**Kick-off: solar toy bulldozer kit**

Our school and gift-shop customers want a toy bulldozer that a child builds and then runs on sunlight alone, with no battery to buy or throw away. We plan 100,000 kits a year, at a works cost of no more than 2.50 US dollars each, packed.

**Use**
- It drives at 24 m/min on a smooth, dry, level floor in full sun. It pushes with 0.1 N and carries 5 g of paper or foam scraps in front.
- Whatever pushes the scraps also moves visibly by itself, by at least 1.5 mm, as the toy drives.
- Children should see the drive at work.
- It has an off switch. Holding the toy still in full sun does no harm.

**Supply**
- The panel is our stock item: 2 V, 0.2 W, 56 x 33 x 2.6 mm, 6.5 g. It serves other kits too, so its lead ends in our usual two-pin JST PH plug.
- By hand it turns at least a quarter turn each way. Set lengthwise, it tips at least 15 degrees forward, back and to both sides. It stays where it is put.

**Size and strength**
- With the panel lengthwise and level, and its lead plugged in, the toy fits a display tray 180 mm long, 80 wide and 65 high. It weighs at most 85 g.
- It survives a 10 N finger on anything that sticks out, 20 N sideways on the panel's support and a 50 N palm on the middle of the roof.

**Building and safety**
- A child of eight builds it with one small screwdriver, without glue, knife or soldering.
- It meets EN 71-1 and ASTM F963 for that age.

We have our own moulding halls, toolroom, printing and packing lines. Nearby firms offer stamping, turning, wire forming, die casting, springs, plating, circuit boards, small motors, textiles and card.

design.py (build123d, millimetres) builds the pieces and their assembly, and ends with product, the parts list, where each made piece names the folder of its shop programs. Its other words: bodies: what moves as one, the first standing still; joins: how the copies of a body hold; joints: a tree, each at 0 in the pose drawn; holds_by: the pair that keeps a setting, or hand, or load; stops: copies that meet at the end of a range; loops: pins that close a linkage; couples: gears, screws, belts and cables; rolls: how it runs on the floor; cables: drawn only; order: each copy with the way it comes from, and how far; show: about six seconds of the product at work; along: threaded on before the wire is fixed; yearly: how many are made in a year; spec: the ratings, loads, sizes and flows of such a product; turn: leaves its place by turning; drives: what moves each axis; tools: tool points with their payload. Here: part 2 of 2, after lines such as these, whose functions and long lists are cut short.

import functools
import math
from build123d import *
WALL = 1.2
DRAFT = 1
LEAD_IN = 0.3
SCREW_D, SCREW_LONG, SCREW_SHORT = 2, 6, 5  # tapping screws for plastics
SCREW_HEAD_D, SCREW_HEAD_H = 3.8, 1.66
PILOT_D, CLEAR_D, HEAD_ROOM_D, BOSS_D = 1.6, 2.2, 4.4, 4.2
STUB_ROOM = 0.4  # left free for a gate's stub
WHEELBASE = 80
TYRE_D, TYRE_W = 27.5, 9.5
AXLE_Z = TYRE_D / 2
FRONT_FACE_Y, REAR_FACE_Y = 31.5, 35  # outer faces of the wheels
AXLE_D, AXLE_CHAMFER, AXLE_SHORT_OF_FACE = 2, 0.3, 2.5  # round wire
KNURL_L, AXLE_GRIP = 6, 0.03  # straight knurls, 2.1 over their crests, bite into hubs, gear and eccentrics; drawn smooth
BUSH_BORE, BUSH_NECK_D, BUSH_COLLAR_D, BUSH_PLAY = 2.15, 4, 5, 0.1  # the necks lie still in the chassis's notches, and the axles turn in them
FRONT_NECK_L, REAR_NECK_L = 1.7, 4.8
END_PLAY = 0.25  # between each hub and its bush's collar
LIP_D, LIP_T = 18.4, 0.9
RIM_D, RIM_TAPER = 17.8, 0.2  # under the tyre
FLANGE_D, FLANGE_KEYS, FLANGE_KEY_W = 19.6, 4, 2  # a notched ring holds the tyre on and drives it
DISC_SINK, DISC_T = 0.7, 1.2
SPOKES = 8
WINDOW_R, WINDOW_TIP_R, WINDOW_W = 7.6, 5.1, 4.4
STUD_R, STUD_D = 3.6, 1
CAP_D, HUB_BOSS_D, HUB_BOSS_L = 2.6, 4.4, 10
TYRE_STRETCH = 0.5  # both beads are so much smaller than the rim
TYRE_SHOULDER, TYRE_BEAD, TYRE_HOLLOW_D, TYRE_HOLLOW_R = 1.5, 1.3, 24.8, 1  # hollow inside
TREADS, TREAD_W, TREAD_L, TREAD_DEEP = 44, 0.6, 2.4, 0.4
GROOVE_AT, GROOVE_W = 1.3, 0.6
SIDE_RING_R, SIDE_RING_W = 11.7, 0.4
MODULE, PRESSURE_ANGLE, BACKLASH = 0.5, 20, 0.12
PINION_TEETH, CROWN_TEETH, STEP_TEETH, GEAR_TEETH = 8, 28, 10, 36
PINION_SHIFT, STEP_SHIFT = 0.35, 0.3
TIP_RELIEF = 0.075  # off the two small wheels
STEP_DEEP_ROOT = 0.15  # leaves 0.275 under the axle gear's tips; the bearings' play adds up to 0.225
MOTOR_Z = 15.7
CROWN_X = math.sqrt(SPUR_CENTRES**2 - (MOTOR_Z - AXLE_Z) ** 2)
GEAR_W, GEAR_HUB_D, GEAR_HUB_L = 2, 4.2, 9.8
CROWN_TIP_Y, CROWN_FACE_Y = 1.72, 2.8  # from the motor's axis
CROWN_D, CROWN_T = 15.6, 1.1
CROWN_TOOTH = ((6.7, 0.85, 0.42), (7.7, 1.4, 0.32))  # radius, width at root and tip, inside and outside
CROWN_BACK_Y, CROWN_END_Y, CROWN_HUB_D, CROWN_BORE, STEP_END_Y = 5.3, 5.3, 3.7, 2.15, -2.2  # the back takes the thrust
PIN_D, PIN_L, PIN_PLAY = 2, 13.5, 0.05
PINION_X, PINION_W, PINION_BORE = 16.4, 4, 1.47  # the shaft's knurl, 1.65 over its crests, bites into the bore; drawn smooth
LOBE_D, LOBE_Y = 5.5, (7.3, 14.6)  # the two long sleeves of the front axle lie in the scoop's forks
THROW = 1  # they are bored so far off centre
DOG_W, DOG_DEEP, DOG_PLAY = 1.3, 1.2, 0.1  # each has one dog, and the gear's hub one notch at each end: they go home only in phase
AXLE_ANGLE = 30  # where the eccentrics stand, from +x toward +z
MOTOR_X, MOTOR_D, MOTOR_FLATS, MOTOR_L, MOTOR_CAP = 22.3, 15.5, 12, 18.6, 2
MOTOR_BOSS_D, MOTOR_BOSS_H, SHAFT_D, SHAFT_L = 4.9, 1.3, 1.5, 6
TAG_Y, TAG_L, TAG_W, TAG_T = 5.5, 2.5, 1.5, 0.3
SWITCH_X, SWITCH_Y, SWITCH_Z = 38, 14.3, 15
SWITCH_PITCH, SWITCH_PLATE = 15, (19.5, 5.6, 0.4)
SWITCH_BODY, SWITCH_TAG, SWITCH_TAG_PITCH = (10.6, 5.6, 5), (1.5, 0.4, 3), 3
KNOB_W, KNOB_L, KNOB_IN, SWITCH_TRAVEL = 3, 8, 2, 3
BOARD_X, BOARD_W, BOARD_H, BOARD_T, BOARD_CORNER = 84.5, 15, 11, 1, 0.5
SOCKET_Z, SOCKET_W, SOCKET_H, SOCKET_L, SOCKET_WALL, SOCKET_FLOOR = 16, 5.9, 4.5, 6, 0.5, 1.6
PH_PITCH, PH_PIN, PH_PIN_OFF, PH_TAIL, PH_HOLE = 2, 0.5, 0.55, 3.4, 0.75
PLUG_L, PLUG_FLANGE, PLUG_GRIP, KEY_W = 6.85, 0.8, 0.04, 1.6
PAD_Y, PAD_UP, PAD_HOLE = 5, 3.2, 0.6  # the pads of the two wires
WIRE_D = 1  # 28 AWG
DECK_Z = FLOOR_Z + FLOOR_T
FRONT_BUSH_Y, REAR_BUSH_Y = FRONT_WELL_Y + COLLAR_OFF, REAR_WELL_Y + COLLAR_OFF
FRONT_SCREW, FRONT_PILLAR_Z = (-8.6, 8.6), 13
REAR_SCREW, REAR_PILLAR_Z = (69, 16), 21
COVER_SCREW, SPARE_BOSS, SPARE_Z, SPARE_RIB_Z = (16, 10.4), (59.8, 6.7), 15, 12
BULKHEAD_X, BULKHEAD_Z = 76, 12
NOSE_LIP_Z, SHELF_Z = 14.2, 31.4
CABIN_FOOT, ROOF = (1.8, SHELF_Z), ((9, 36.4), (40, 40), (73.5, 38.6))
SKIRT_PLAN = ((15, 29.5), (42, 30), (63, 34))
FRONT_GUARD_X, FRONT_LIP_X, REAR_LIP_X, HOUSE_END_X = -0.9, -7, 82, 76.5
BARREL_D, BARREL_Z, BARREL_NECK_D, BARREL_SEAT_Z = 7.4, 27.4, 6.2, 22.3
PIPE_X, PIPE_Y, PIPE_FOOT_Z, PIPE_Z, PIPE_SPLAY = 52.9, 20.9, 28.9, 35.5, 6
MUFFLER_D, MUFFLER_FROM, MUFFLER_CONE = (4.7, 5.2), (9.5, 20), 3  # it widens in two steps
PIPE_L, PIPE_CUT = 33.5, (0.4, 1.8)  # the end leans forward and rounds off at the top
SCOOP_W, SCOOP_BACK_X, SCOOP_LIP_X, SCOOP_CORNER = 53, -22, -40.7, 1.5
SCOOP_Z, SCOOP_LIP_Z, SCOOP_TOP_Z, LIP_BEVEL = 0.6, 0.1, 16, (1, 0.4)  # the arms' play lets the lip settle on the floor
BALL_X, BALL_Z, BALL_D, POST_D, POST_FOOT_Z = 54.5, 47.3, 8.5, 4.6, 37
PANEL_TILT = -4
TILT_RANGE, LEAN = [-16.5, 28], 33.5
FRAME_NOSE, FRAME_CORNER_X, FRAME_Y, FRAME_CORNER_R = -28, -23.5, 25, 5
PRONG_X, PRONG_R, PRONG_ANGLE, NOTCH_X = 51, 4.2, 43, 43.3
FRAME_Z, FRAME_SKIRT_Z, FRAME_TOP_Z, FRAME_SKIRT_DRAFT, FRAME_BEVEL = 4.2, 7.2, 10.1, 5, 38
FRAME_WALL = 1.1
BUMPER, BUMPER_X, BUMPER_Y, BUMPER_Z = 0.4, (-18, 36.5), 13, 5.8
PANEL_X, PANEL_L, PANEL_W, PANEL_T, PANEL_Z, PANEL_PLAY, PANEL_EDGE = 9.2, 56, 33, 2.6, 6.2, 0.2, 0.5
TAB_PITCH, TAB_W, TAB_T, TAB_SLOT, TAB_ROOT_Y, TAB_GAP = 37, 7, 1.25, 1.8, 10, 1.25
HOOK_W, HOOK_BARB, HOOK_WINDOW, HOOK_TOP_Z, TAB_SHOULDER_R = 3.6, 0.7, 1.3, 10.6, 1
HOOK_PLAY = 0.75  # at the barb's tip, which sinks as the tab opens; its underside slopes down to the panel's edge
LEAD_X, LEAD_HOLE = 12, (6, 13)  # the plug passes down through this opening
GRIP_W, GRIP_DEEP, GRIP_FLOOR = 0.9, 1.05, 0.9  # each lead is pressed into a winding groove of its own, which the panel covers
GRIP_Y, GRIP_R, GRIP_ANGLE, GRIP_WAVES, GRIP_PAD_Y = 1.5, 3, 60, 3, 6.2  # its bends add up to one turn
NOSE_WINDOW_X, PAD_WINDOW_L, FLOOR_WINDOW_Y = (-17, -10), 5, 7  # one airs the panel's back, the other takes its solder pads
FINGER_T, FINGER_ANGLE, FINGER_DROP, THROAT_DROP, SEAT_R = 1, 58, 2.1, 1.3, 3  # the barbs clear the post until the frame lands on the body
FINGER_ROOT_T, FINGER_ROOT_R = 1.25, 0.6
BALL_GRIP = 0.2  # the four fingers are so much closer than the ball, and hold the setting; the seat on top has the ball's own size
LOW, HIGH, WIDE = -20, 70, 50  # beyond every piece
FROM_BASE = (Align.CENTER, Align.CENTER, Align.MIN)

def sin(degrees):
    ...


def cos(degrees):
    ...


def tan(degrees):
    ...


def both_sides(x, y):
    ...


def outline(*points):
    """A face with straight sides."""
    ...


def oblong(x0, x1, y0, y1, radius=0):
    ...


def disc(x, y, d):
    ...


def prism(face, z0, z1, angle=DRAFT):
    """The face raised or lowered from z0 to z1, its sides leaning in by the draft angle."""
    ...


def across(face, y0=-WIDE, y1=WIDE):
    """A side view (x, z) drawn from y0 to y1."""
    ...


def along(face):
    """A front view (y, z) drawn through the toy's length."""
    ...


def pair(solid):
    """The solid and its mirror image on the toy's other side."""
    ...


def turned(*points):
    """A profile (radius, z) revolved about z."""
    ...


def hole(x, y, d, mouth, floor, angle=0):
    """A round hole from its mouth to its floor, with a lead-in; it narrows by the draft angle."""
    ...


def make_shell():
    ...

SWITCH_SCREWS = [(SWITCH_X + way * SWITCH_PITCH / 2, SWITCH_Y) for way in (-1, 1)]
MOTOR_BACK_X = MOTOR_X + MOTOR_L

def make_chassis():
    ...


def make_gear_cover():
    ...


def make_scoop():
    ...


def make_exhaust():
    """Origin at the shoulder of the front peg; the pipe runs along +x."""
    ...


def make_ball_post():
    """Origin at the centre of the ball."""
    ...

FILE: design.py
# ---------------------------------------------------------------- panel frame

def frame_plan(by):
    """Top view of the frame: round nose, straight sides and two prongs."""
    tip_x, tip_y, r = PRONG_X - PRONG_R, FRAME_Y - PRONG_R, PRONG_R - by
    slant = (tip_x + r * sin(PRONG_ANGLE), tip_y - r * cos(PRONG_ANGLE))
    notch_end = (NOTCH_X - by, slant[1] - (slant[0] - NOTCH_X + by) * tan(PRONG_ANGLE))
    corner = (FRAME_CORNER_X + by * 1.1, FRAME_Y - by)
    with BuildSketch() as sketch:
        with BuildLine():
            ThreePointArc(corner, (FRAME_NOSE + by, 0), (corner[0], -corner[1]))
            for way in (-1, 1):
                Line((corner[0], way * corner[1]), (tip_x, way * corner[1]))
                ThreePointArc((tip_x, way * corner[1]), (tip_x + r, way * tip_y), (slant[0], way * slant[1]))
                Line((slant[0], way * slant[1]), (notch_end[0], way * notch_end[1]))
            Line(notch_end, (notch_end[0], -notch_end[1]))
        make_face()
        fillet(sketch.vertices().sort_by(Axis.X)[:2], FRAME_CORNER_R - by)
    return sketch.sketch


def frame_body(by):
    """Skirt and bevel of the frame, each face moved in by so much."""
    knee, top = FRAME_SKIRT_Z - by * 0.4, FRAME_TOP_Z - by
    at_knee = by + (knee - FRAME_Z) * tan(FRAME_SKIRT_DRAFT)
    with BuildPart() as solid:
        levels = ((FRAME_Z - bool(by), by - bool(by) * tan(FRAME_SKIRT_DRAFT)), (knee, at_knee), (top, at_knee + (top - knee) * tan(FRAME_BEVEL)))
        loft([Pos(Z=z) * frame_plan(step) for z, step in levels], ruled=True)
    return solid.part


def pocket_plan(grow):
    x, y = PANEL_L / 2 + PANEL_PLAY + grow, PANEL_W / 2 + PANEL_PLAY + grow
    return oblong(PANEL_X - x, PANEL_X + x, -y, y)


def sector(r0, r1, angle):
    """Part of a ring about the origin, centred on +x."""
    with BuildSketch() as sketch:
        Circle(r1)
        Circle(r0, mode=Mode.SUBTRACT)
        add(outline((0, 0), (2 * r1, -2 * r1 * tan(angle / 2)), (2 * r1, 2 * r1 * tan(angle / 2))), mode=Mode.INTERSECT)
    return sketch.sketch


FRAME_FLOOR_Z = PANEL_Z - FRAME_WALL
TAB_Y = PANEL_W / 2 + PANEL_PLAY
TAB_XS = [PANEL_X + way * TAB_PITCH / 2 for way in (-1, 1)]
HOOK_Z = PANEL_Z + PANEL_T + HOOK_PLAY
SOCKET_R = (BALL_D - BALL_GRIP) / 2
GRIP_X, GRIP_WAVE, GRIP_SWING = LEAD_X + LEAD_HOLE[0] / 2, 2 * GRIP_R * sin(GRIP_ANGLE), 2 * GRIP_R * (1 - cos(GRIP_ANGLE))
GRIP_CRESTS = [(GRIP_X + k * GRIP_WAVE, GRIP_Y + k % 2 * GRIP_SWING) for k in range(GRIP_WAVES + 1)]
GRIP_END_X = GRIP_CRESTS[-1][0]


def tab_window(x):
    return prism(oblong(x - TAB_W / 2 - TAB_SLOT, x + TAB_W / 2 + TAB_SLOT, TAB_ROOT_Y, TAB_Y + TAB_T + TAB_GAP), FRAME_FLOOR_Z, HIGH, -DRAFT)


def lead_groove():
    """Top view of the groove that takes the pull of one lead, from the plug's opening to the solder pads."""
    with BuildSketch() as groove:
        with BuildLine():
            edges = [[(x, y + side * GRIP_W / 2) for x, y in GRIP_CRESTS] for side in (-1, 1)]
            for side, crests in zip((-1, 1), edges):
                for a, b in zip(crests, crests[1:]):
                    turn = ((a[0] + b[0]) / 2 - math.copysign(GRIP_W / 2, side * (b[1] - a[1])) * sin(GRIP_ANGLE), GRIP_Y + GRIP_SWING / 2 + side * GRIP_W / 2 * cos(GRIP_ANGLE))
                    TangentArc(a, turn, tangent=(1, 0))
                    TangentArc(b, turn, tangent=(-1, 0))
            for k, way in ((0, -1), (-1, 1)):
                a, b = edges[0][k], edges[1][k]
                Polyline(a, (a[0] + way, a[1]), (b[0] + way, b[1]), b)
        make_face()
    return groove.sketch


@functools.cache
def make_panel_frame():
    """Origin at the centre of the ball."""
    throat = math.sqrt(SOCKET_R**2 - THROAT_DROP**2)
    heel, root, r = SOCKET_R + FINGER_T, SOCKET_R + 0.1 + FINGER_ROOT_T, FINGER_ROOT_R
    with BuildSketch() as finger:
        with BuildLine():
            RadiusArc((SOCKET_R, 0), (throat, -THROAT_DROP), SOCKET_R)
            Polyline((throat, -THROAT_DROP), (BALL_D / 2 + 0.1, -FINGER_DROP), (heel - 0.1, -FINGER_DROP), (heel, -THROAT_DROP), (root, FRAME_FLOOR_Z - r))
            RadiusArc((root, FRAME_FLOOR_Z - r), (root + r, FRAME_FLOOR_Z), r + 0.02)
            Polyline((root + r, FRAME_FLOOR_Z), (SOCKET_R + 0.1, FRAME_FLOOR_Z), (SOCKET_R, 0))
        make_face()
    barb, back = TAB_Y - HOOK_BARB, TAB_Y + TAB_T - 0.1
    hook = outline((barb, HOOK_Z), (TAB_Y + 0.1, HOOK_Z - HOOK_BARB - 0.1), (back, HOOK_Z - HOOK_BARB - 0.1), (back, HOOK_TOP_Z), (TAB_Y + 0.1, HOOK_TOP_Z), (barb, HOOK_Z + 0.2))
    with BuildPart() as frame:
        add(frame_body(0))
        with BuildPart(mode=Mode.SUBTRACT):  # sides and nose lie a little below the corners
            add(across(oblong(*BUMPER_X, BUMPER_Z, HIGH)))
            add(across(oblong(-WIDE, 0, BUMPER_Z, HIGH), -BUMPER_Y, BUMPER_Y))
            add(frame_body(BUMPER), mode=Mode.SUBTRACT)
        add(frame_body(BUMPER + FRAME_WALL) - prism(pocket_plan(FRAME_WALL), FRAME_FLOOR_Z, HIGH, -DRAFT), mode=Mode.SUBTRACT)
        add(prism(pocket_plan(0), PANEL_Z, HIGH, -DRAFT), mode=Mode.SUBTRACT)
        for x in TAB_XS:
            with BuildPart(mode=Mode.SUBTRACT):  # slots that let the tab spring
                add(tab_window(x))
                with BuildPart(mode=Mode.SUBTRACT) as tab:
                    add(prism(oblong(x - TAB_W / 2, x + TAB_W / 2, 0, TAB_Y + TAB_T), FRAME_FLOOR_Z, FRAME_TOP_Z - BUMPER, DRAFT))
                    fillet(tab.edges().group_by(Axis.Z)[-1].filter_by(Axis.Y), TAB_SHOULDER_R)
                add(prism(oblong(x - HOOK_W / 2, x + HOOK_W / 2, TAB_Y - HOOK_WINDOW, TAB_Y), FRAME_FLOOR_Z, PANEL_Z, 0))
                mirror(about=Plane.XZ)
            with BuildPart():  # hook
                add(along(hook))
                add(across(oblong(x - HOOK_W / 2, x + HOOK_W / 2, 0, HIGH)), mode=Mode.INTERSECT)
                mirror(about=Plane.XZ)
        with BuildPart():  # seat on top of the ball
            add(prism(disc(0, 0, 2 * SEAT_R), FRAME_FLOOR_Z, SOCKET_R / 2))
            Sphere(BALL_D / 2, mode=Mode.SUBTRACT)
        with BuildPart(mode=Mode.PRIVATE) as claw:
            revolve(Rot(Z=-FINGER_ANGLE / 2) * Plane.XZ.location * finger.sketch, Axis.Z, FINGER_ANGLE)
        with PolarLocations(0, 4):
            add(claw.part)
            add(prism(sector(SEAT_R, SOCKET_R + 0.1, FINGER_ANGLE), FRAME_FLOOR_Z, PANEL_Z, 0), mode=Mode.SUBTRACT)  # the mould reaches the barb through it
        add(prism(oblong(GRIP_X - 0.5, GRIP_END_X + 0.5, -GRIP_PAD_Y, GRIP_PAD_Y), FRAME_FLOOR_Z, PANEL_Z - GRIP_DEEP - GRIP_FLOOR))  # floor of the leads' grooves
        with BuildSketch(Plane.XY.offset(PANEL_Z)):
            add(oblong(GRIP_X - LEAD_HOLE[0], GRIP_X, -LEAD_HOLE[1] / 2, LEAD_HOLE[1] / 2, 1))
            for x0, x1 in (NOSE_WINDOW_X, (GRIP_END_X, GRIP_END_X + PAD_WINDOW_L)):
                add(oblong(x0, x1, -FLOOR_WINDOW_Y, FLOOR_WINDOW_Y, 1))
        extrude(amount=FRAME_Z - PANEL_Z, mode=Mode.SUBTRACT)
        add(pair(prism(lead_groove(), PANEL_Z, PANEL_Z - GRIP_DEEP, 0)), mode=Mode.SUBTRACT)
    return frame.part


# ---------------------------------------------------------------- wheels, gears and axles

def hub_windows():
    half = WINDOW_W / 2
    edge = math.sqrt(WINDOW_R**2 - half**2)
    with BuildSketch() as window:
        with BuildLine():
            ThreePointArc((edge, -half), (WINDOW_R, 0), (edge, half))
            Polyline((edge, half), (WINDOW_TIP_R, 0), (edge, -half))
        make_face()
        fillet(window.vertices().sort_by(Axis.X)[0], 1.5)
        fillet([v for v in window.vertices() if abs(v.Y) > half - 0.01], 0.25)
    with BuildSketch() as windows:
        with PolarLocations(0, SPOKES):
            add(window.sketch)
    return windows.sketch


FLANGE_Z = -DISC_SINK - DISC_T  # the back of the hub's disc and of its flange


def flange_keys():
    """The notches of the hub's flange, which the tyre fills."""
    with BuildPart() as keys:
        with BuildSketch(Plane.XY.offset(FLANGE_Z)):
            with PolarLocations(0, FLANGE_KEYS, start_angle=180 / FLANGE_KEYS):
                add(oblong(LIP_D / 2 + 0.05, FLANGE_D / 2 + 0.5, -FLANGE_KEY_W / 2, FLANGE_KEY_W / 2))
        extrude(amount=-FLANGE_Z - LIP_T)
    return keys.part


@functools.cache
def make_hub():
    """Outer face at z = 0; the boss points to -z."""
    rim, inner = RIM_D / 2, WINDOW_R + 0.1
    face = [(0, -DISC_SINK), (inner + 0.3, -DISC_SINK), (inner + 0.6, 0), (LIP_D / 2, 0), (LIP_D / 2, -LIP_T), (FLANGE_D / 2, -LIP_T), (FLANGE_D / 2, FLANGE_Z)]
    seat = [(rim, FLANGE_Z), (rim - RIM_TAPER, LEAD_IN - TYRE_W), (rim - RIM_TAPER - LEAD_IN / 2, -TYRE_W)]
    hollow = [(inner, -TYRE_W), (WINDOW_R, FLANGE_Z), (HUB_BOSS_D / 2 + 0.15, FLANGE_Z), (HUB_BOSS_D / 2, -HUB_BOSS_L), (0, -HUB_BOSS_L)]
    with BuildPart() as hub:
        add(turned(*face, *seat, *hollow))
        add(flange_keys(), mode=Mode.SUBTRACT)
        with BuildPart() as cap:
            add(prism(disc(0, 0, CAP_D), -DISC_SINK, 0, 0))
            fillet(cap.edges().sort_by(Axis.Z)[-1], 0.5)
        extrude(Pos(Z=FLANGE_Z) * hub_windows(), DISC_T, dir=(0, 0, 1), mode=Mode.SUBTRACT)
        with BuildSketch(Plane.XY.offset(FLANGE_Z)):
            with PolarLocations(STUD_R, SPOKES, start_angle=180 / SPOKES):
                Circle(STUD_D / 2)
        extrude(amount=DISC_T, mode=Mode.SUBTRACT)
        add(hole(0, 0, AXLE_D - AXLE_GRIP, -HUB_BOSS_L, -AXLE_SHORT_OF_FACE), mode=Mode.SUBTRACT)
    return hub.part


@functools.cache
def make_tyre():
    """Outer face at z = 0, as on the hub."""
    r, hollow, mid = TYRE_D / 2, TYRE_HOLLOW_D / 2, -TYRE_W / 2
    lip, flange, bore = LIP_D / 2, FLANGE_D / 2, (RIM_D - TYRE_STRETCH) / 2
    inner_bead = [(bore - RIM_TAPER, -TYRE_W), (bore - RIM_TAPER, TYRE_BEAD - TYRE_W)]
    outer_bead = [(flange + 0.6, FLANGE_Z - LIP_T), (bore, FLANGE_Z - LIP_T), (bore, FLANGE_Z), (flange, FLANGE_Z), (flange, -LIP_T), (lip, -LIP_T), (lip, 0)]
    tread = [(r - TYRE_SHOULDER + 0.3, -0.2), (r - TREAD_DEEP, TYRE_SHOULDER - 0.2), (r - TREAD_DEEP, TREAD_L), (r + 1, TREAD_L), (r + 1, -0.2)]
    with BuildPart() as tyre:
        with BuildSketch(Plane.XZ) as section:
            add(outline((r, 0), (r, -TYRE_W), *inner_bead, (hollow, TYRE_BEAD - TYRE_W), (hollow, -TYRE_BEAD), (flange + 1.15, -TYRE_BEAD), *outer_bead))
            for x, radius in ((r, TYRE_SHOULDER), (hollow, TYRE_HOLLOW_R)):
                fillet([v for v in section.vertices() if abs(v.X - x) < 0.01], radius)
            with Locations((r, mid - GROOVE_AT), (r, mid + GROOVE_AT)):
                Circle(GROOVE_W / 2, mode=Mode.SUBTRACT)
            with Locations((SIDE_RING_R, 0)):
                Circle(SIDE_RING_W / 2, mode=Mode.SUBTRACT)
        revolve(axis=Axis.Z)
        add(flange_keys())
        for z, way, start in ((0, -1, 0), (-TYRE_W, 1, 180 / TREADS)):  # notches in the shoulders
            block = across(outline(*[(x, z + way * deep) for x, deep in tread]), -TREAD_W / 2, TREAD_W / 2)
            with PolarLocations(0, TREADS, start_angle=start):
                add(block, mode=Mode.SUBTRACT)
    return tyre.part

def spur(teeth, shift, relief=TIP_RELIEF, deeper=0):
    """Outline of an involute wheel with a tooth on +x."""
    pitch = MODULE * teeth / 2
    base, root, tip = pitch * cos(PRESSURE_ANGLE), pitch - MODULE * (1.25 - shift) - deeper, pitch + MODULE * (1 + shift) - relief
    thickness = MODULE * (math.pi / 2 + 2 * shift * tan(PRESSURE_ANGLE)) - BACKLASH / 2

    def involute(angle):
        return math.tan(angle) - angle

    def flank(r, tooth, side):
        half = thickness / 2 / pitch + involute(math.radians(PRESSURE_ANGLE)) - involute(math.acos(min(base / r, 1)))
        angle = 2 * math.pi * tooth / teeth + side * half
        return r * math.cos(angle), r * math.sin(angle)

    start = max(base, root)
    with BuildSketch() as sketch:
        with BuildLine():
            for k in range(teeth):
                for side in (-1, 1):
                    ThreePointArc(*[flank(r, k, side) for r in (start, (start + tip) / 2, tip)])
                    if root < base:
                        Line(flank(root, k, side), flank(base, k, side))
                Line(flank(tip, k, -1), flank(tip, k, 1))
                Line(flank(root, k, 1), flank(root, k + 1, -1))
        make_face()
    return sketch.sketch


def dog(z0, z1, play=0):
    """An eccentric's dog, on +x; with play, its notch in the gear's hub."""
    return prism(oblong(0, GEAR_HUB_D, -(DOG_W + play) / 2, (DOG_W + play) / 2), z0, z1, 0)


@functools.cache
def make_axle_gear():
    with BuildPart() as gear:
        extrude(spur(GEAR_TEETH, -STEP_SHIFT, relief=0), GEAR_W / 2, both=True)
        for way in (-1, 1):
            add(prism(disc(0, 0, GEAR_HUB_D), 0, way * GEAR_HUB_L / 2))
        for way in (-1, 1):
            add(hole(0, 0, AXLE_D - AXLE_GRIP, way * GEAR_HUB_L / 2, 0), mode=Mode.SUBTRACT)
            add(dog(way * GEAR_HUB_L / 2, way * (GEAR_HUB_L / 2 - DOG_DEEP), DOG_PLAY), mode=Mode.SUBTRACT)
    return gear.part


@functools.cache
def make_crown_gear():
    """z = 0 on the motor's axis; the crown's teeth point to +z, and the small wheel stands in its middle."""
    face, back = -CROWN_FACE_Y, -CROWN_FACE_Y - CROWN_T
    with BuildPart() as tooth:
        for r, root, tip in CROWN_TOOTH:
            flank = [(root / 2, face - 0.2), (root / 2, face), (tip / 2, -CROWN_TIP_Y)]
            with BuildSketch(Plane.YZ.offset(r)):
                add(outline(*flank, *[(-y, z) for y, z in reversed(flank)]))
        loft(ruled=True)
    with BuildPart() as gear:
        add(prism(disc(0, 0, CROWN_D), back, face, 0))
        with PolarLocations(0, CROWN_TEETH):
            add(tooth.part)
        add(prism(spur(STEP_TEETH, STEP_SHIFT, deeper=STEP_DEEP_ROOT), face, -STEP_END_Y, 0))
        add(prism(disc(0, 0, CROWN_HUB_D), -STEP_END_Y, CROWN_END_Y))
        add(prism(disc(0, 0, CROWN_HUB_D + 0.7), back, -CROWN_BACK_Y))
        for mouth in (-CROWN_BACK_Y, CROWN_END_Y):
            add(hole(0, 0, CROWN_BORE, mouth, 0), mode=Mode.SUBTRACT)
    return gear.part


@functools.cache
def make_pinion():
    with BuildPart() as pinion:
        extrude(spur(PINION_TEETH, PINION_SHIFT), PINION_W, dir=(0, 0, 1))
        add(hole(0, 0, PINION_BORE, PINION_W, 0), mode=Mode.SUBTRACT)
    return pinion.part


@functools.cache
def make_eccentric():
    """z = 0 at the shoulder; the lobe lies toward +x. The neck reaches through the gearbox's wall, and its dog stops in the gear's notch."""
    length, hub, bore = LOBE_Y[1] - LOBE_Y[0], GEAR_HUB_L / 2 - LOBE_Y[0], (AXLE_D - AXLE_GRIP) / 2
    neck, tip = hub + STUB_ROOM, hub - DOG_DEEP
    with BuildPart() as eccentric:
        add(prism(disc(THROW, 0, LOBE_D), 0, length, 0))
        chamfer(eccentric.edges().sort_by(Axis.Z)[-1], LEAD_IN / 2)
        with BuildPart():  # neck and dog
            add(prism(disc(0, 0, GEAR_HUB_D), 0, tip))
            with BuildPart(mode=Mode.INTERSECT) as lug:
                add(dog(neck, tip))
                chamfer(lug.edges().group_by(Axis.Z)[0].filter_by(Axis.X), LEAD_IN)
                add(prism(disc(0, 0, LOBE_D), 0, neck, 0))
        add(turned((0, length), (bore, length), (bore, neck + LEAD_IN), (bore + LEAD_IN / 2, neck), (bore + LEAD_IN / 2, tip), (0, tip)), mode=Mode.SUBTRACT)
    return eccentric.part


def bush(collar, neck):
    """z = 0 is the collar's shoulder, which lies against the outside of the shell's wall."""
    r = BUSH_NECK_D / 2
    with BuildPart() as part:
        add(turned((0, collar), (BUSH_COLLAR_D / 2 - collar * tan(DRAFT), collar), (BUSH_COLLAR_D / 2, 0), (r, 0), (r, LEAD_IN / 2 - neck), (r - LEAD_IN / 2, -neck), (0, -neck)))
        for mouth in (-neck, collar):
            add(hole(0, 0, BUSH_BORE, mouth, 0), mode=Mode.SUBTRACT)
    return part.part


def make_front_bush():
    return bush(FRONT_FACE_Y - HUB_BOSS_L - END_PLAY - FRONT_BUSH_Y, FRONT_NECK_L)


def make_axle_sleeve():
    """The rear axle's bush."""
    return bush(REAR_FACE_Y - HUB_BOSS_L - END_PLAY - REAR_BUSH_Y, REAR_NECK_L)


def rod(d, length):
    with BuildPart() as part:
        Cylinder(d / 2, length)
        chamfer(part.edges().filter_by(GeomType.CIRCLE), AXLE_CHAMFER)
    return part.part


FRONT_AXLE_L, REAR_AXLE_L = (2 * (y - AXLE_SHORT_OF_FACE) for y in (FRONT_FACE_Y, REAR_FACE_Y))


def make_front_axle():
    return rod(AXLE_D, FRONT_AXLE_L)


def make_rear_axle():
    return rod(AXLE_D, REAR_AXLE_L)


def make_gear_pin():
    return rod(PIN_D, PIN_L)


# ---------------------------------------------------------------- electrics and screws

BOARD_DOWN = SOCKET_Z - DECK_Z  # from the socket's middle to the board's lower edge
PH_PINS = [(way * PH_PITCH / 2, -PH_PIN_OFF) for way in (-1, 1)]
PADS = [(way * PAD_Y, PAD_UP) for way in (-1, 1)]


def make_socket_board():
    """Origin under the middle of the socket; y points up in the toy."""
    with BuildPart() as board:
        with BuildSketch():
            add(oblong(-BOARD_W / 2, BOARD_W / 2, -BOARD_DOWN, BOARD_H - BOARD_DOWN, BOARD_CORNER))
            for places, d in ((PH_PINS, PH_HOLE), (PADS, PAD_HOLE)):
                with Locations(*places):
                    Circle(d / 2, mode=Mode.SUBTRACT)
        extrude(amount=BOARD_T)
    return board.part


def make_socket():
    """JST B2B-PH-K, standing on z = 0."""
    with BuildPart() as socket:
        Box(SOCKET_W, SOCKET_H, SOCKET_L, align=FROM_BASE)
        with Locations((0, 0, SOCKET_FLOOR)):
            Box(SOCKET_W - 2 * SOCKET_WALL, SOCKET_H - 2 * SOCKET_WALL, SOCKET_L, align=FROM_BASE, mode=Mode.SUBTRACT)
            with Locations((0, SOCKET_H / 2)):
                Box(KEY_W + 0.2, SOCKET_H, SOCKET_L, align=FROM_BASE, mode=Mode.SUBTRACT)  # keyway
        with Locations(*[(x, y, -PH_TAIL) for x, y in PH_PINS]):
            Box(PH_PIN, PH_PIN, PH_TAIL + SOCKET_L - 1, align=FROM_BASE)
    return socket.part


def make_plug():
    """JST PHR-2; its nose is at z = 0."""
    with BuildPart() as plug:
        Box(SOCKET_W - 2 * SOCKET_WALL + PLUG_GRIP, SOCKET_H - 2 * SOCKET_WALL + PLUG_GRIP, PLUG_L, align=FROM_BASE)
        with Locations((0, SOCKET_H / 4)):
            Box(KEY_W, SOCKET_H / 2, PLUG_L, align=FROM_BASE)
        with Locations((0, 0, PLUG_L - PLUG_FLANGE)):
            Box(SOCKET_W, SOCKET_H, PLUG_FLANGE, align=FROM_BASE)
        with Locations(*PH_PINS):
            Box(PH_PIN, PH_PIN, SOCKET_L - SOCKET_FLOOR, align=FROM_BASE, mode=Mode.SUBTRACT)
    return plug.part


def make_motor():
    """Front face at z = 0; the shaft points to +z, the flats face y."""
    with BuildPart() as motor:
        with BuildSketch():
            Circle(MOTOR_D / 2)
            Rectangle(MOTOR_D + 1, MOTOR_FLATS, mode=Mode.INTERSECT)
        extrude(amount=-MOTOR_L)
        fillet(motor.edges().group_by(Axis.Z)[-1], 0.5)
        Cylinder(MOTOR_BOSS_D / 2, MOTOR_BOSS_H, align=FROM_BASE)
        with Locations((0, 0, -MOTOR_L - 0.8)):
            Cylinder(MOTOR_BOSS_D / 2, 0.8, align=FROM_BASE)
        with Locations(*[(way * TAG_Y, 0, -MOTOR_L - TAG_L) for way in (-1, 1)]):
            Box(TAG_T, TAG_W, TAG_L, align=FROM_BASE)
        with Locations((0, 0, MOTOR_CAP - MOTOR_L)):
            Cylinder(SHAFT_D / 2 + 0.02, MOTOR_L, align=FROM_BASE, mode=Mode.SUBTRACT)
    return motor.part


def make_motor_shaft():
    with BuildPart() as shaft:
        with Locations((0, 0, MOTOR_CAP + 0.05 - MOTOR_L)):
            Cylinder(SHAFT_D / 2, MOTOR_L - MOTOR_CAP - 0.05 + SHAFT_L, align=FROM_BASE)
        chamfer(shaft.edges().sort_by(Axis.Z)[-1], 0.1)
    return shaft.part


def make_switch():
    """The plate's face is at z = 0; the knob points to -z."""
    with BuildPart() as switch:
        with BuildSketch():
            RectangleRounded(*SWITCH_PLATE[:2], 1)
            with GridLocations(SWITCH_PITCH, 0, 2, 1):
                Circle(CLEAR_D / 2, mode=Mode.SUBTRACT)
        extrude(amount=SWITCH_PLATE[2])
        Box(*SWITCH_BODY, align=FROM_BASE)
        Box(KNOB_W + SWITCH_TRAVEL, KNOB_W + 0.1, KNOB_IN + 0.05, align=FROM_BASE, mode=Mode.SUBTRACT)
        with Locations((0, 0, SWITCH_BODY[2])):
            with GridLocations(SWITCH_TAG_PITCH, 0, 3, 1):
                Box(*SWITCH_TAG, align=FROM_BASE)
    return switch.part


def make_switch_knob():
    with BuildPart() as knob:
        with Locations((0, 0, -KNOB_L)):
            Box(KNOB_W, KNOB_W, KNOB_L + KNOB_IN, align=FROM_BASE)
        chamfer(knob.edges().group_by(Axis.Z)[0], LEAD_IN)
    return knob.part


def make_solar_panel():
    with BuildPart() as panel:
        Box(PANEL_L, PANEL_W, PANEL_T, align=FROM_BASE)
        fillet(panel.edges().group_by(Axis.Z)[-1].filter_by(Axis.Y), 2 * PANEL_EDGE)
    return panel.part


def tapping_screw(length):
    r, head = SCREW_D / 2, SCREW_HEAD_D / 2
    with BuildPart() as screw:
        add(turned((0, -length), (0.2, -length), (r, 0.8 * SCREW_D - length), (r, 0), (head, 0), (head, SCREW_HEAD_H - 0.7), (head - 0.6, SCREW_HEAD_H), (0, SCREW_HEAD_H)))
        with Locations((0, 0, SCREW_HEAD_H - 1)):  # cross recess
            Box(SCREW_D, 0.5, 1, align=FROM_BASE, mode=Mode.SUBTRACT)
            Box(0.5, SCREW_D, 1, align=FROM_BASE, mode=Mode.SUBTRACT)
    return screw.part


def make_screw():
    return tapping_screw(SCREW_LONG)


def make_switch_screw():
    return tapping_screw(SCREW_SHORT)


# ---------------------------------------------------------------- places

def on_axis(x, y, z, angle, side=-1):
    """For a piece that turns about y: its +z points to that side, its +x stands at the angle from +x toward +z."""
    return Plane((x, y, z), x_dir=(cos(angle), 0, sin(angle)), z_dir=(0, side, 0)).location


def upside_down(x, y, z):
    return Location((x, y, z), (180, 0, 0))


MESH_ANGLE = math.degrees(math.atan2(MOTOR_Z - AXLE_Z, CROWN_X))
CROWN_ANGLE = MESH_ANGLE + 180 + 180 / STEP_TEETH - (AXLE_ANGLE - MESH_ANGLE) * GEAR_TEETH / STEP_TEETH
PINION_ANGLE = (CROWN_ANGLE - 180 / CROWN_TEETH) * CROWN_TEETH / PINION_TEETH
LOBE_X, LOBE_Z = THROW * cos(AXLE_ANGLE), AXLE_Z + THROW * sin(AXLE_ANGLE)
REAR_ANGLE = 10
AT_FRAME = Location((BALL_X, 0, BALL_Z), (0, PANEL_TILT, 0))
AT_MOTOR = Plane((MOTOR_X, 0, MOTOR_Z), x_dir=(0, 1, 0), z_dir=(-1, 0, 0)).location
AT_BOARD = Plane((BOARD_X, 0, SOCKET_Z), x_dir=(0, 1, 0), z_dir=(1, 0, 0)).location
WHEELS = [on_axis(x, side * y, AXLE_Z, angle, side) for x, y, angle in ((0, FRONT_FACE_Y, AXLE_ANGLE), (WHEELBASE, REAR_FACE_Y, REAR_ANGLE)) for side in (-1, 1)]
SCREWS = [
    *[Location((x, y, MOTOR_Z + WALL)) for x, y in both_sides(*COVER_SCREW)],
    upside_down(BALL_X, 0, POST_FOOT_Z - WALL),
    *[upside_down(x, y, BARREL_SEAT_Z) for x, y in both_sides(PIPE_X, PIPE_Y)],
    *[upside_down(x, y, FRONT_PILLAR_Z - WALL) for x, y in both_sides(*FRONT_SCREW)],
    *[upside_down(x, y, REAR_PILLAR_Z - WALL) for x, y in both_sides(*REAR_SCREW)],
]

if __name__ == "__main__":
    screw, switch_screw = make_screw(), make_switch_screw()
    assembly = Compound(children=[
        Location() * make_chassis(),  # Chassis-1
        Location() * make_shell(),  # Shell-1
        Location() * make_gear_cover(),  # Gear cover-1
        Location((LOBE_X, 0, 0)) * make_scoop(),  # Scoop-1
        *[Location((PIPE_X, side * PIPE_Y, PIPE_FOOT_Z), (0, 0, side * PIPE_SPLAY)) * make_exhaust() for side in (-1, 1)],  # Exhaust
        Location((BALL_X, 0, BALL_Z)) * make_ball_post(),  # Ball post-1
        AT_FRAME * make_panel_frame(),  # Panel frame-1
        AT_FRAME * Location((PANEL_X, 0, PANEL_Z)) * make_solar_panel(),  # Solar panel-1
        *[place * make_hub() for place in WHEELS],  # Hub
        *[place * make_tyre() for place in WHEELS],  # Tyre
        on_axis(0, 0, AXLE_Z, AXLE_ANGLE) * make_front_axle(),  # Front axle-1
        on_axis(0, 0, AXLE_Z, AXLE_ANGLE) * make_axle_gear(),  # Axle gear-1
        *[on_axis(0, side * LOBE_Y[0], AXLE_Z, AXLE_ANGLE, side) * make_eccentric() for side in (-1, 1)],  # Eccentric
        *[on_axis(0, side * FRONT_BUSH_Y, AXLE_Z, 0, side) * make_front_bush() for side in (-1, 1)],  # Front bush
        on_axis(WHEELBASE, 0, AXLE_Z, REAR_ANGLE) * make_rear_axle(),  # Rear axle-1
        *[on_axis(WHEELBASE, side * REAR_BUSH_Y, AXLE_Z, 0, side) * make_axle_sleeve() for side in (-1, 1)],  # Axle sleeve
        on_axis(CROWN_X, 0, MOTOR_Z, CROWN_ANGLE) * make_crown_gear(),  # Crown gear-1
        on_axis(CROWN_X, 0, MOTOR_Z, 0) * make_gear_pin(),  # Gear pin-1
        AT_MOTOR * make_motor(),  # Motor-1
        AT_MOTOR * make_motor_shaft(),  # Motor shaft-1
        Plane((PINION_X, 0, MOTOR_Z), x_dir=(0, cos(PINION_ANGLE), sin(PINION_ANGLE)), z_dir=(1, 0, 0)).location * make_pinion(),  # Pinion-1
        Location((SWITCH_X, SWITCH_Y, SWITCH_Z)) * make_switch(),  # Switch-1
        Location((SWITCH_X + SWITCH_TRAVEL / 2, SWITCH_Y, SWITCH_Z)) * make_switch_knob(),  # Switch knob-1
        AT_BOARD * make_socket_board(),  # Socket board-1
        AT_BOARD * Location((0, 0, BOARD_T)) * make_socket(),  # Socket-1
        AT_BOARD * Location((0, 0, BOARD_T + SOCKET_FLOOR)) * make_plug(),  # Plug-1
        *[place * screw for place in SCREWS],  # Screw
        *[Location((x, y, SWITCH_Z + SWITCH_PLATE[2])) * switch_screw for x, y in SWITCH_SCREWS],  # Switch screw
    ])

RED, WHITE = "#e0201c clear plastic", "#f4f3ef plastic"
MOTOR_NAME = "solar DC motor 030, precious-metal brushes, knurled shaft, 2 V, 4000 rpm free, 0.2 W"
SWITCH_NAME = "slide switch SS-12F15 SPDT, 50 V 0.5 A"
UP, DOWN, LEFT, RIGHT = [0, 0, 1], [0, 0, -1], [0, -1, 0], [0, 1, 0]
FRAME_UP = [sin(PANEL_TILT), 0, cos(PANEL_TILT)]
MOTOR_TIP = 4.5  # so far nose down it goes into its cradle


def wire(colour, *through):
    return {"d": WIRE_D, "finish": f"{colour} plastic", "through": [[body, list(at), list(way)] for body, at, way in through]}


def under_panel(x, y, z):
    return tuple((AT_FRAME * Pos(x, y, z)).position)


def panel_lead(colour, side):
    """From a pad on the panel's back, forward through its groove, down and back under the frame, out between the prongs and round to the plug."""
    y, plug_x, z = side * PH_PITCH / 2, BOARD_X + BOARD_T + SOCKET_FLOOR + PLUG_L, PANEL_Z - WIRE_D / 2
    aft, forward = [(way * cos(PANEL_TILT), 0, -way * sin(PANEL_TILT)) for way in (1, -1)]
    pad = (GRIP_END_X + PAD_WINDOW_L / 2, GRIP_CRESTS[-1][1])
    return wire(colour,
                *[("panel", under_panel(x, side * out, z), forward) for x, out in (pad, *reversed(GRIP_CRESTS))],
                ("panel", under_panel(GRIP_X - GRIP_R, side * GRIP_Y, z - GRIP_R), [-v for v in FRAME_UP]),
                ("panel", under_panel(GRIP_X, side * GRIP_Y, z - 2 * GRIP_R), aft),
                ("panel", under_panel(GRIP_END_X, y, 2), aft),
                ("panel", under_panel(NOTCH_X + 2, 6 + y, 2), (1, 0.2, 0)),
                ("frame", (119 - y, 4 + y, 33), DOWN),
                ("frame", (plug_x + 6, y, SOCKET_Z - PH_PIN_OFF), (-1, 0, 0)),
                ("frame", (plug_x, y, SOCKET_Z - PH_PIN_OFF), (-1, 0, 0)))


TAG_X, TAG_TOP_Z, PAD_Z = MOTOR_BACK_X + TAG_L, SWITCH_Z + SWITCH_BODY[2] + SWITCH_TAG[2], SOCKET_Z + PAD_UP
AHEAD = (-1, 0, 0)
CABLES = [
    panel_lead("red", 1),
    panel_lead("black", -1),
    wire("red", ("frame", (BOARD_X, PAD_Y, PAD_Z), AHEAD), ("frame", (BULKHEAD_X, PAD_Y, PAD_Z), AHEAD), ("frame", (BALL_X, 9, 25), (-1, 0.2, 0.3)),
         ("frame", (SWITCH_X + 1, 13, TAG_TOP_Z + 5), (-1, 0.3, 0)), ("frame", (SWITCH_X - SWITCH_TAG_PITCH, SWITCH_Y, TAG_TOP_Z), DOWN)),
    wire("red", ("frame", (SWITCH_X, SWITCH_Y, TAG_TOP_Z), (1, -0.6, 1)), ("frame", (TAG_X, 10, TAG_TOP_Z + 1), (1, -0.6, -0.3)),
         ("frame", (TAG_X + 4.5, 6.5, MOTOR_Z + 4), DOWN), ("frame", (TAG_X, TAG_Y, MOTOR_Z), AHEAD)),
    wire("black", ("frame", (BOARD_X, -PAD_Y, PAD_Z), AHEAD), ("frame", (BULKHEAD_X, -PAD_Y, PAD_Z), AHEAD),
         ("frame", (SPARE_BOSS[0], -8, 29), AHEAD), ("frame", (TAG_X + 6, -TAG_Y, MOTOR_Z + 5), (-0.3, 0, -1)), ("frame", (TAG_X, -TAG_Y, MOTOR_Z), AHEAD)),
]


def made(name, material, finish):
    return {name: {"folder": name.lower().replace(" ", "_"), "material": material, "finish": finish}}


product = {
    "name": "Solar bulldozer",
    "yearly": 100000,
    "pieces": {
        **made("Chassis", "ABS", WHITE),
        **made("Shell", "ABS", RED),
        **made("Gear cover", "ABS", WHITE),
        **made("Scoop", "ABS", WHITE),
        **made("Exhaust", "ABS", WHITE),
        **made("Ball post", "ABS", RED),
        **made("Panel frame", "ABS", RED),
        **made("Hub", "ABS", WHITE),
        **made("Tyre", "TPE", "black rubber"),
        **made("Axle gear", "acetal (POM)", WHITE),
        **made("Crown gear", "PA6", WHITE),
        **made("Pinion", "acetal (POM)", WHITE),
        **made("Eccentric", "acetal (POM)", WHITE),
        **made("Axle sleeve", "acetal (POM)", WHITE),
        **made("Front bush", "acetal (POM)", WHITE),
        **made("Front axle", "cold-heading steel C10C", "nickel"),
        **made("Rear axle", "cold-heading steel C10C", "nickel"),
        **made("Gear pin", "cold-heading steel C10C", "nickel"),
        **made("Socket board", "FR4", "green"),
        "Solar panel": {"bought": "small solar panel 2 V 0.2 W, 56 x 33 x 2.6, epoxy", "material": "fibreglass and epoxy", "finish": "#23262e plastic", "grams": 6.5},
        "Motor": {"bought": MOTOR_NAME, "material": "steel", "finish": "zinc steel", "grams": 10.7},
        "Motor shaft": {"bought": MOTOR_NAME, "material": "steel", "finish": "steel", "grams": 0.3},
        "Switch": {"bought": SWITCH_NAME, "material": "steel", "finish": "blackened steel", "grams": 0.8},
        "Switch knob": {"bought": SWITCH_NAME, "material": "PA6", "finish": "black plastic", "grams": 0.1},
        "Socket": {"bought": "socket JST B2B-PH-K, 2 pins, 2 A", "material": "PA6", "finish": WHITE, "grams": 0.15},
        "Plug": {"bought": "plug JST PHR-2 with crimp contacts, 2 pins, 2 A", "material": "PA6", "finish": WHITE, "grams": 0.1},
        "Screw": {"bought": "TAPPING 2x6"},
        "Switch screw": {"bought": "TAPPING 2x5"},
    },
    "bodies": {
        "frame": ["Chassis-1"],
        "front axle": ["Front axle-1", "Axle gear-1", "Eccentric-1", "Eccentric-2", "Hub-1", "Hub-2", "Tyre-1", "Tyre-2"],
        "rear axle": ["Rear axle-1", "Hub-3", "Hub-4", "Tyre-3", "Tyre-4"],
        "crown": ["Crown gear-1"],
        "rotor": ["Motor shaft-1", "Pinion-1"],
        "scoop": ["Scoop-1"],
        "panel": ["Panel frame-1", "Solar panel-1"],
        "knob": ["Switch knob-1"],
    },
    "joins": [
        # Knurls carry the torque of gear and hubs. The gear drives the eccentrics by their dogs, and the ends of its knurl keep them home.
        *[[name, "Front axle-1", "press"] for name in ("Axle gear-1", "Eccentric-1", "Eccentric-2", "Hub-1", "Hub-2")],
        *[[name, "Rear axle-1", "press"] for name in ("Hub-3", "Hub-4")],
        *[[f"Exhaust-{k}", "Shell-1", "press"] for k in (1, 2)],  # the second peg; a screw holds the first
        *[[f"Tyre-{k}", f"Hub-{k}", "snap"] for k in (1, 2, 3, 4)],  # stretched onto the rim, with its lip over the flange
        ["Pinion-1", "Motor shaft-1", "press"],
        ["Solar panel-1", "Panel frame-1", "snap"],
        ["Panel frame-1", "Ball post-1", "snap"],  # a firm pull takes it off again
        ["Socket-1", "Socket board-1", "solder"],
        ["Plug-1", "Socket-1", "press"],  # it is held by its contacts and a detent, and pulls out by hand
    ],
    "joints": [
        {"name": "front axle", "type": "hinge", "on": "frame", "moves": "front axle", "at": [0, 0, AXLE_Z], "axis": [0, -1, 0]},
        {"name": "rear axle", "type": "hinge", "on": "frame", "moves": "rear axle", "at": [WHEELBASE, 0, AXLE_Z], "axis": [0, -1, 0]},
        {"name": "crown", "type": "hinge", "on": "frame", "moves": "crown", "at": [CROWN_X, 0, MOTOR_Z], "axis": [0, -1, 0]},
        {"name": "rotor", "type": "hinge", "on": "frame", "moves": "rotor", "at": [MOTOR_X, 0, MOTOR_Z], "axis": [1, 0, 0]},
        {"name": "scoop", "type": "slide", "on": "frame", "moves": "scoop", "at": [LOBE_X, 0, AXLE_Z], "axis": [-1, 0, 0], "range": [LOBE_X - THROW, LOBE_X + THROW]},
        {"name": "panel", "type": "ball", "on": "frame", "moves": "panel", "at": [BALL_X, 0, BALL_Z], "axis": [0, 0, 1],
         "range": {"tilt": TILT_RANGE, "lean": [-LEAN, LEAN], "turn": [-180, 180]},  # the ball has no stop; the lead allows half a turn each way, and its grooves take the pull beyond
         "holds_by": ["Panel frame-1", "Ball post-1"]},
        {"name": "switch", "type": "slide", "on": "frame", "moves": "knob", "at": [SWITCH_X, SWITCH_Y, SWITCH_Z], "axis": [-1, 0, 0],
         "range": [0, SWITCH_TRAVEL], "holds_by": ["Switch knob-1", "Switch-1"]},
    ],
    "stops": [
        *[{"joint": "switch", "at": at, "between": ["Switch knob-1", "Switch-1"]} for at in (0, SWITCH_TRAVEL)],
        {"joint": "panel.tilt", "at": TILT_RANGE[0], "between": ["Panel frame-1", "Shell-1"]},
        {"joint": "panel.tilt", "at": TILT_RANGE[1], "between": ["Panel frame-1", "Exhaust-1"]},
        {"joint": "panel.lean", "at": LEAN, "between": ["Panel frame-1", "Exhaust-2"]},
        {"joint": "panel.lean", "at": -LEAN, "between": ["Panel frame-1", "Exhaust-1"]},
    ],
    "loops": [{"between": ["scoop", "front axle"], "type": "slot", "at": [LOBE_X, 0, LOBE_Z], "axis": [0, 1, 0], "along": [0, 0, 1]}],
    "couples": [
        {"follows": "crown", "drive": "front axle", "ratio": -GEAR_TEETH / STEP_TEETH, "between": ["Crown gear-1", "Axle gear-1"]},
        {"follows": "rotor", "drive": "crown", "ratio": CROWN_TEETH / PINION_TEETH, "between": ["Pinion-1", "Crown gear-1"]},
    ],
    "rolls": {"along": [-1, 0, 0], "wheels": [["front axle", "Tyre-1"], ["front axle", "Tyre-2"], ["rear axle", "Tyre-3"], ["rear axle", "Tyre-4"]], "driven_by": "front axle"},
    # The motor turns at 3500 rpm on a level floor (24 m/min). It gives 0.17 mN m at 3000 rpm, and 0.39 stalled on the panel's 110 mA; the gears pass on 70%.
    "drives": [{"joint": "front axle", "by": ["Motor-1", "Motor shaft-1"], "rated": 0.0015, "peak": 0.0034, "speed": 1667}],
    "tools": [{"on": "Scoop-1", "at": [LOBE_X + (SCOOP_BACK_X + SCOOP_LIP_X) / 2, 0, SCOOP_Z], "payload_kg": 0.005}],
    # One rail: 2 V, 100 mA (110 mA shorted) from the solar panel, through plug and socket to the board.
    # Plus runs from the board through the slide switch, which is the stop, to the motor; minus runs straight to the motor.
    # The switch is off as drawn. The panel limits the current, so there is no fuse.
    # There is no driver, brake, encoder or sensor. The 28 AWG wires, the plug and the switch bear 0.5 A or more.
    "cables": CABLES,
    "order": [
        {"put": ["Chassis-1"]},
        *[{"group": f"wheel {k}", "steps": [{"put": [f"Hub-{k}"]}, {"put": [f"Tyre-{k}"], "from": [0, -side, 0], "travel": 15}]} for k, side in ((1, -1), (2, 1), (3, -1), (4, 1))],
        {"group": "front axle", "steps": [
            {"put": ["Front axle-1"]},
            {"put": ["Axle gear-1"], "from": LEFT, "travel": 40},
            {"put": ["Eccentric-1"], "from": LEFT, "travel": 30},
            {"put": ["Eccentric-2"], "from": RIGHT, "travel": 30},
            {"put": ["Front bush-1"], "from": LEFT, "travel": 20},
            {"put": ["Front bush-2"], "from": RIGHT, "travel": 20},
            {"put": ["@wheel 1"], "from": LEFT, "travel": 15},
            {"put": ["@wheel 2"], "from": RIGHT, "travel": 15},
        ]},
        {"group": "rear axle", "steps": [
            {"put": ["Rear axle-1"]},
            {"put": ["Axle sleeve-1"], "from": LEFT, "travel": 20},
            {"put": ["Axle sleeve-2"], "from": RIGHT, "travel": 20},
            {"put": ["@wheel 3"], "from": LEFT, "travel": 15},
            {"put": ["@wheel 4"], "from": RIGHT, "travel": 15},
        ]},
        {"put": ["@rear axle"], "from": UP, "travel": 30},  # before the wires, which pass over it
        {"put": ["Scoop-1"], "from": UP, "travel": 25},  # one hand holds it until the front axle lies on its forks
        {"put": ["@front axle"], "from": UP, "travel": 35},
        {"group": "crown", "steps": [{"put": ["Gear pin-1"]}, {"put": ["Crown gear-1"], "from": RIGHT, "travel": 15}]},
        {"put": ["@crown"], "turn": {"at": [CROWN_X - MODULE * STEP_TEETH / 2, 0, MOTOR_Z + 0.8], "axis": LEFT, "angle": 24}, "path": [[1.4, 0, 1.4], [0, 0, 25]]},  # it rolls down the axle gear into its seat
        # Motor, switch and board come soldered to their three wires, and go in one after the other.
        {"group": "motor", "steps": [{"put": ["Motor-1", "Motor shaft-1"]}, {"put": ["Pinion-1"], "from": [-1, 0, 0], "travel": 8}]},
        {"put": ["@motor"], "turn": {"at": [CROWN_X + MODULE * CROWN_TEETH / 2, 0, AXLE_Z], "axis": LEFT, "angle": MOTOR_TIP},  # pinion first, then the tail drops behind its stop
         "path": [[3 * cos(MOTOR_TIP), 0, 3 * sin(MOTOR_TIP)], [0, 0, 25]]},
        {"put": ["Switch-1", "Switch knob-1"], "from": UP, "travel": 20},
        {"group": "board", "steps": [{"put": ["Socket board-1"]}, {"put": ["Socket-1"], "from": [1, 0, 0], "travel": 8}]},
        {"put": ["@board"], "from": UP, "travel": 20},
        {"put": ["Switch screw-1", "Switch screw-2"], "from": UP, "travel": 15},
        {"put": ["Gear cover-1"], "from": UP, "travel": 20},
        {"put": ["Screw-1", "Screw-2"], "from": UP, "travel": 15},
        {"group": "shell", "steps": [
            {"put": ["Shell-1"]},
            {"put": ["Ball post-1", "Exhaust-1", "Exhaust-2"], "from": UP, "travel": 20},
            {"put": ["Screw-3", "Screw-4", "Screw-5"], "from": DOWN, "travel": 35},
        ]},
        {"put": ["@shell"], "from": UP, "travel": 30},
        {"put": ["Screw-6", "Screw-7", "Screw-8", "Screw-9"], "from": DOWN, "travel": 25},
        # The plug goes down through the frame's opening, the leads into their grooves, and the panel snaps in over them.
        {"group": "panel", "steps": [{"put": ["Panel frame-1"]}, {"put": ["Solar panel-1"], "from": FRAME_UP, "travel": 10}]},
        {"put": ["@panel"], "from": FRAME_UP, "travel": 15},
        {"put": ["Plug-1"], "from": [1, 0, 0], "travel": 10},
    ],
    "show": [
        {"move": {"panel.tilt": 22}, "seconds": 0.8},
        {"move": {"panel.turn": 60, "panel.lean": 12, "panel.tilt": 8}, "seconds": 1},
        {"move": {"switch": SWITCH_TRAVEL}, "seconds": 0.3},
        {"move": {"front axle": 1080}, "seconds": 3, "steady": True},
        {"move": {"switch": 0}, "seconds": 0.3},
        {"move": {"panel.turn": 0, "panel.lean": 0, "panel.tilt": 0}, "seconds": 0.8},
    ],
    "spec": {
        "grams": 76,
        "volts": 2,
        "watts": 0.2,
        "loads": [  # a finger on what stands out, and a palm on the roof
            {"on": "Scoop-1", "newtons": 10, "way": DOWN, "at": [LOBE_X + SCOOP_LIP_X + 1, 0, SCOOP_LIP_Z + WALL]},
            {"on": "Exhaust-1", "newtons": 10, "way": DOWN, "at": [PIPE_X + (PIPE_L - 1) * cos(PIPE_SPLAY), -PIPE_Y - (PIPE_L - 1) * sin(PIPE_SPLAY), PIPE_Z + MUFFLER_D[1] / 2]},
            {"on": "Exhaust-2", "newtons": 10, "way": UP, "at": [PIPE_X + (PIPE_L - 1) * cos(PIPE_SPLAY), PIPE_Y + (PIPE_L - 1) * sin(PIPE_SPLAY), PIPE_Z - MUFFLER_D[1] / 2]},
            {"on": "Ball post-1", "newtons": 20, "way": [1, 0, 0], "at": [BALL_X - BALL_D / 2, 0, BALL_Z]},
            {"on": "Shell-1", "newtons": 10, "way": DOWN, "at": [FRONT_LIP_X + 3, 3 - SKIRT_PLAN[0][1], SHELF_Z]},
            {"on": "Shell-1", "newtons": 10, "way": DOWN, "at": [REAR_LIP_X - 3, 3 - SKIRT_PLAN[2][1], SHELF_Z]},
            {"on": "Shell-1", "newtons": 50, "way": DOWN, "at": [ROOF[1][0], 0, ROOF[1][1]]},
        ],
        "work": [{"drive": "front axle", "by": "motor", "out": "scoop", "travel": 2 * THROW, "newtons": 0.1, "rated": 1.5}],
    },
}
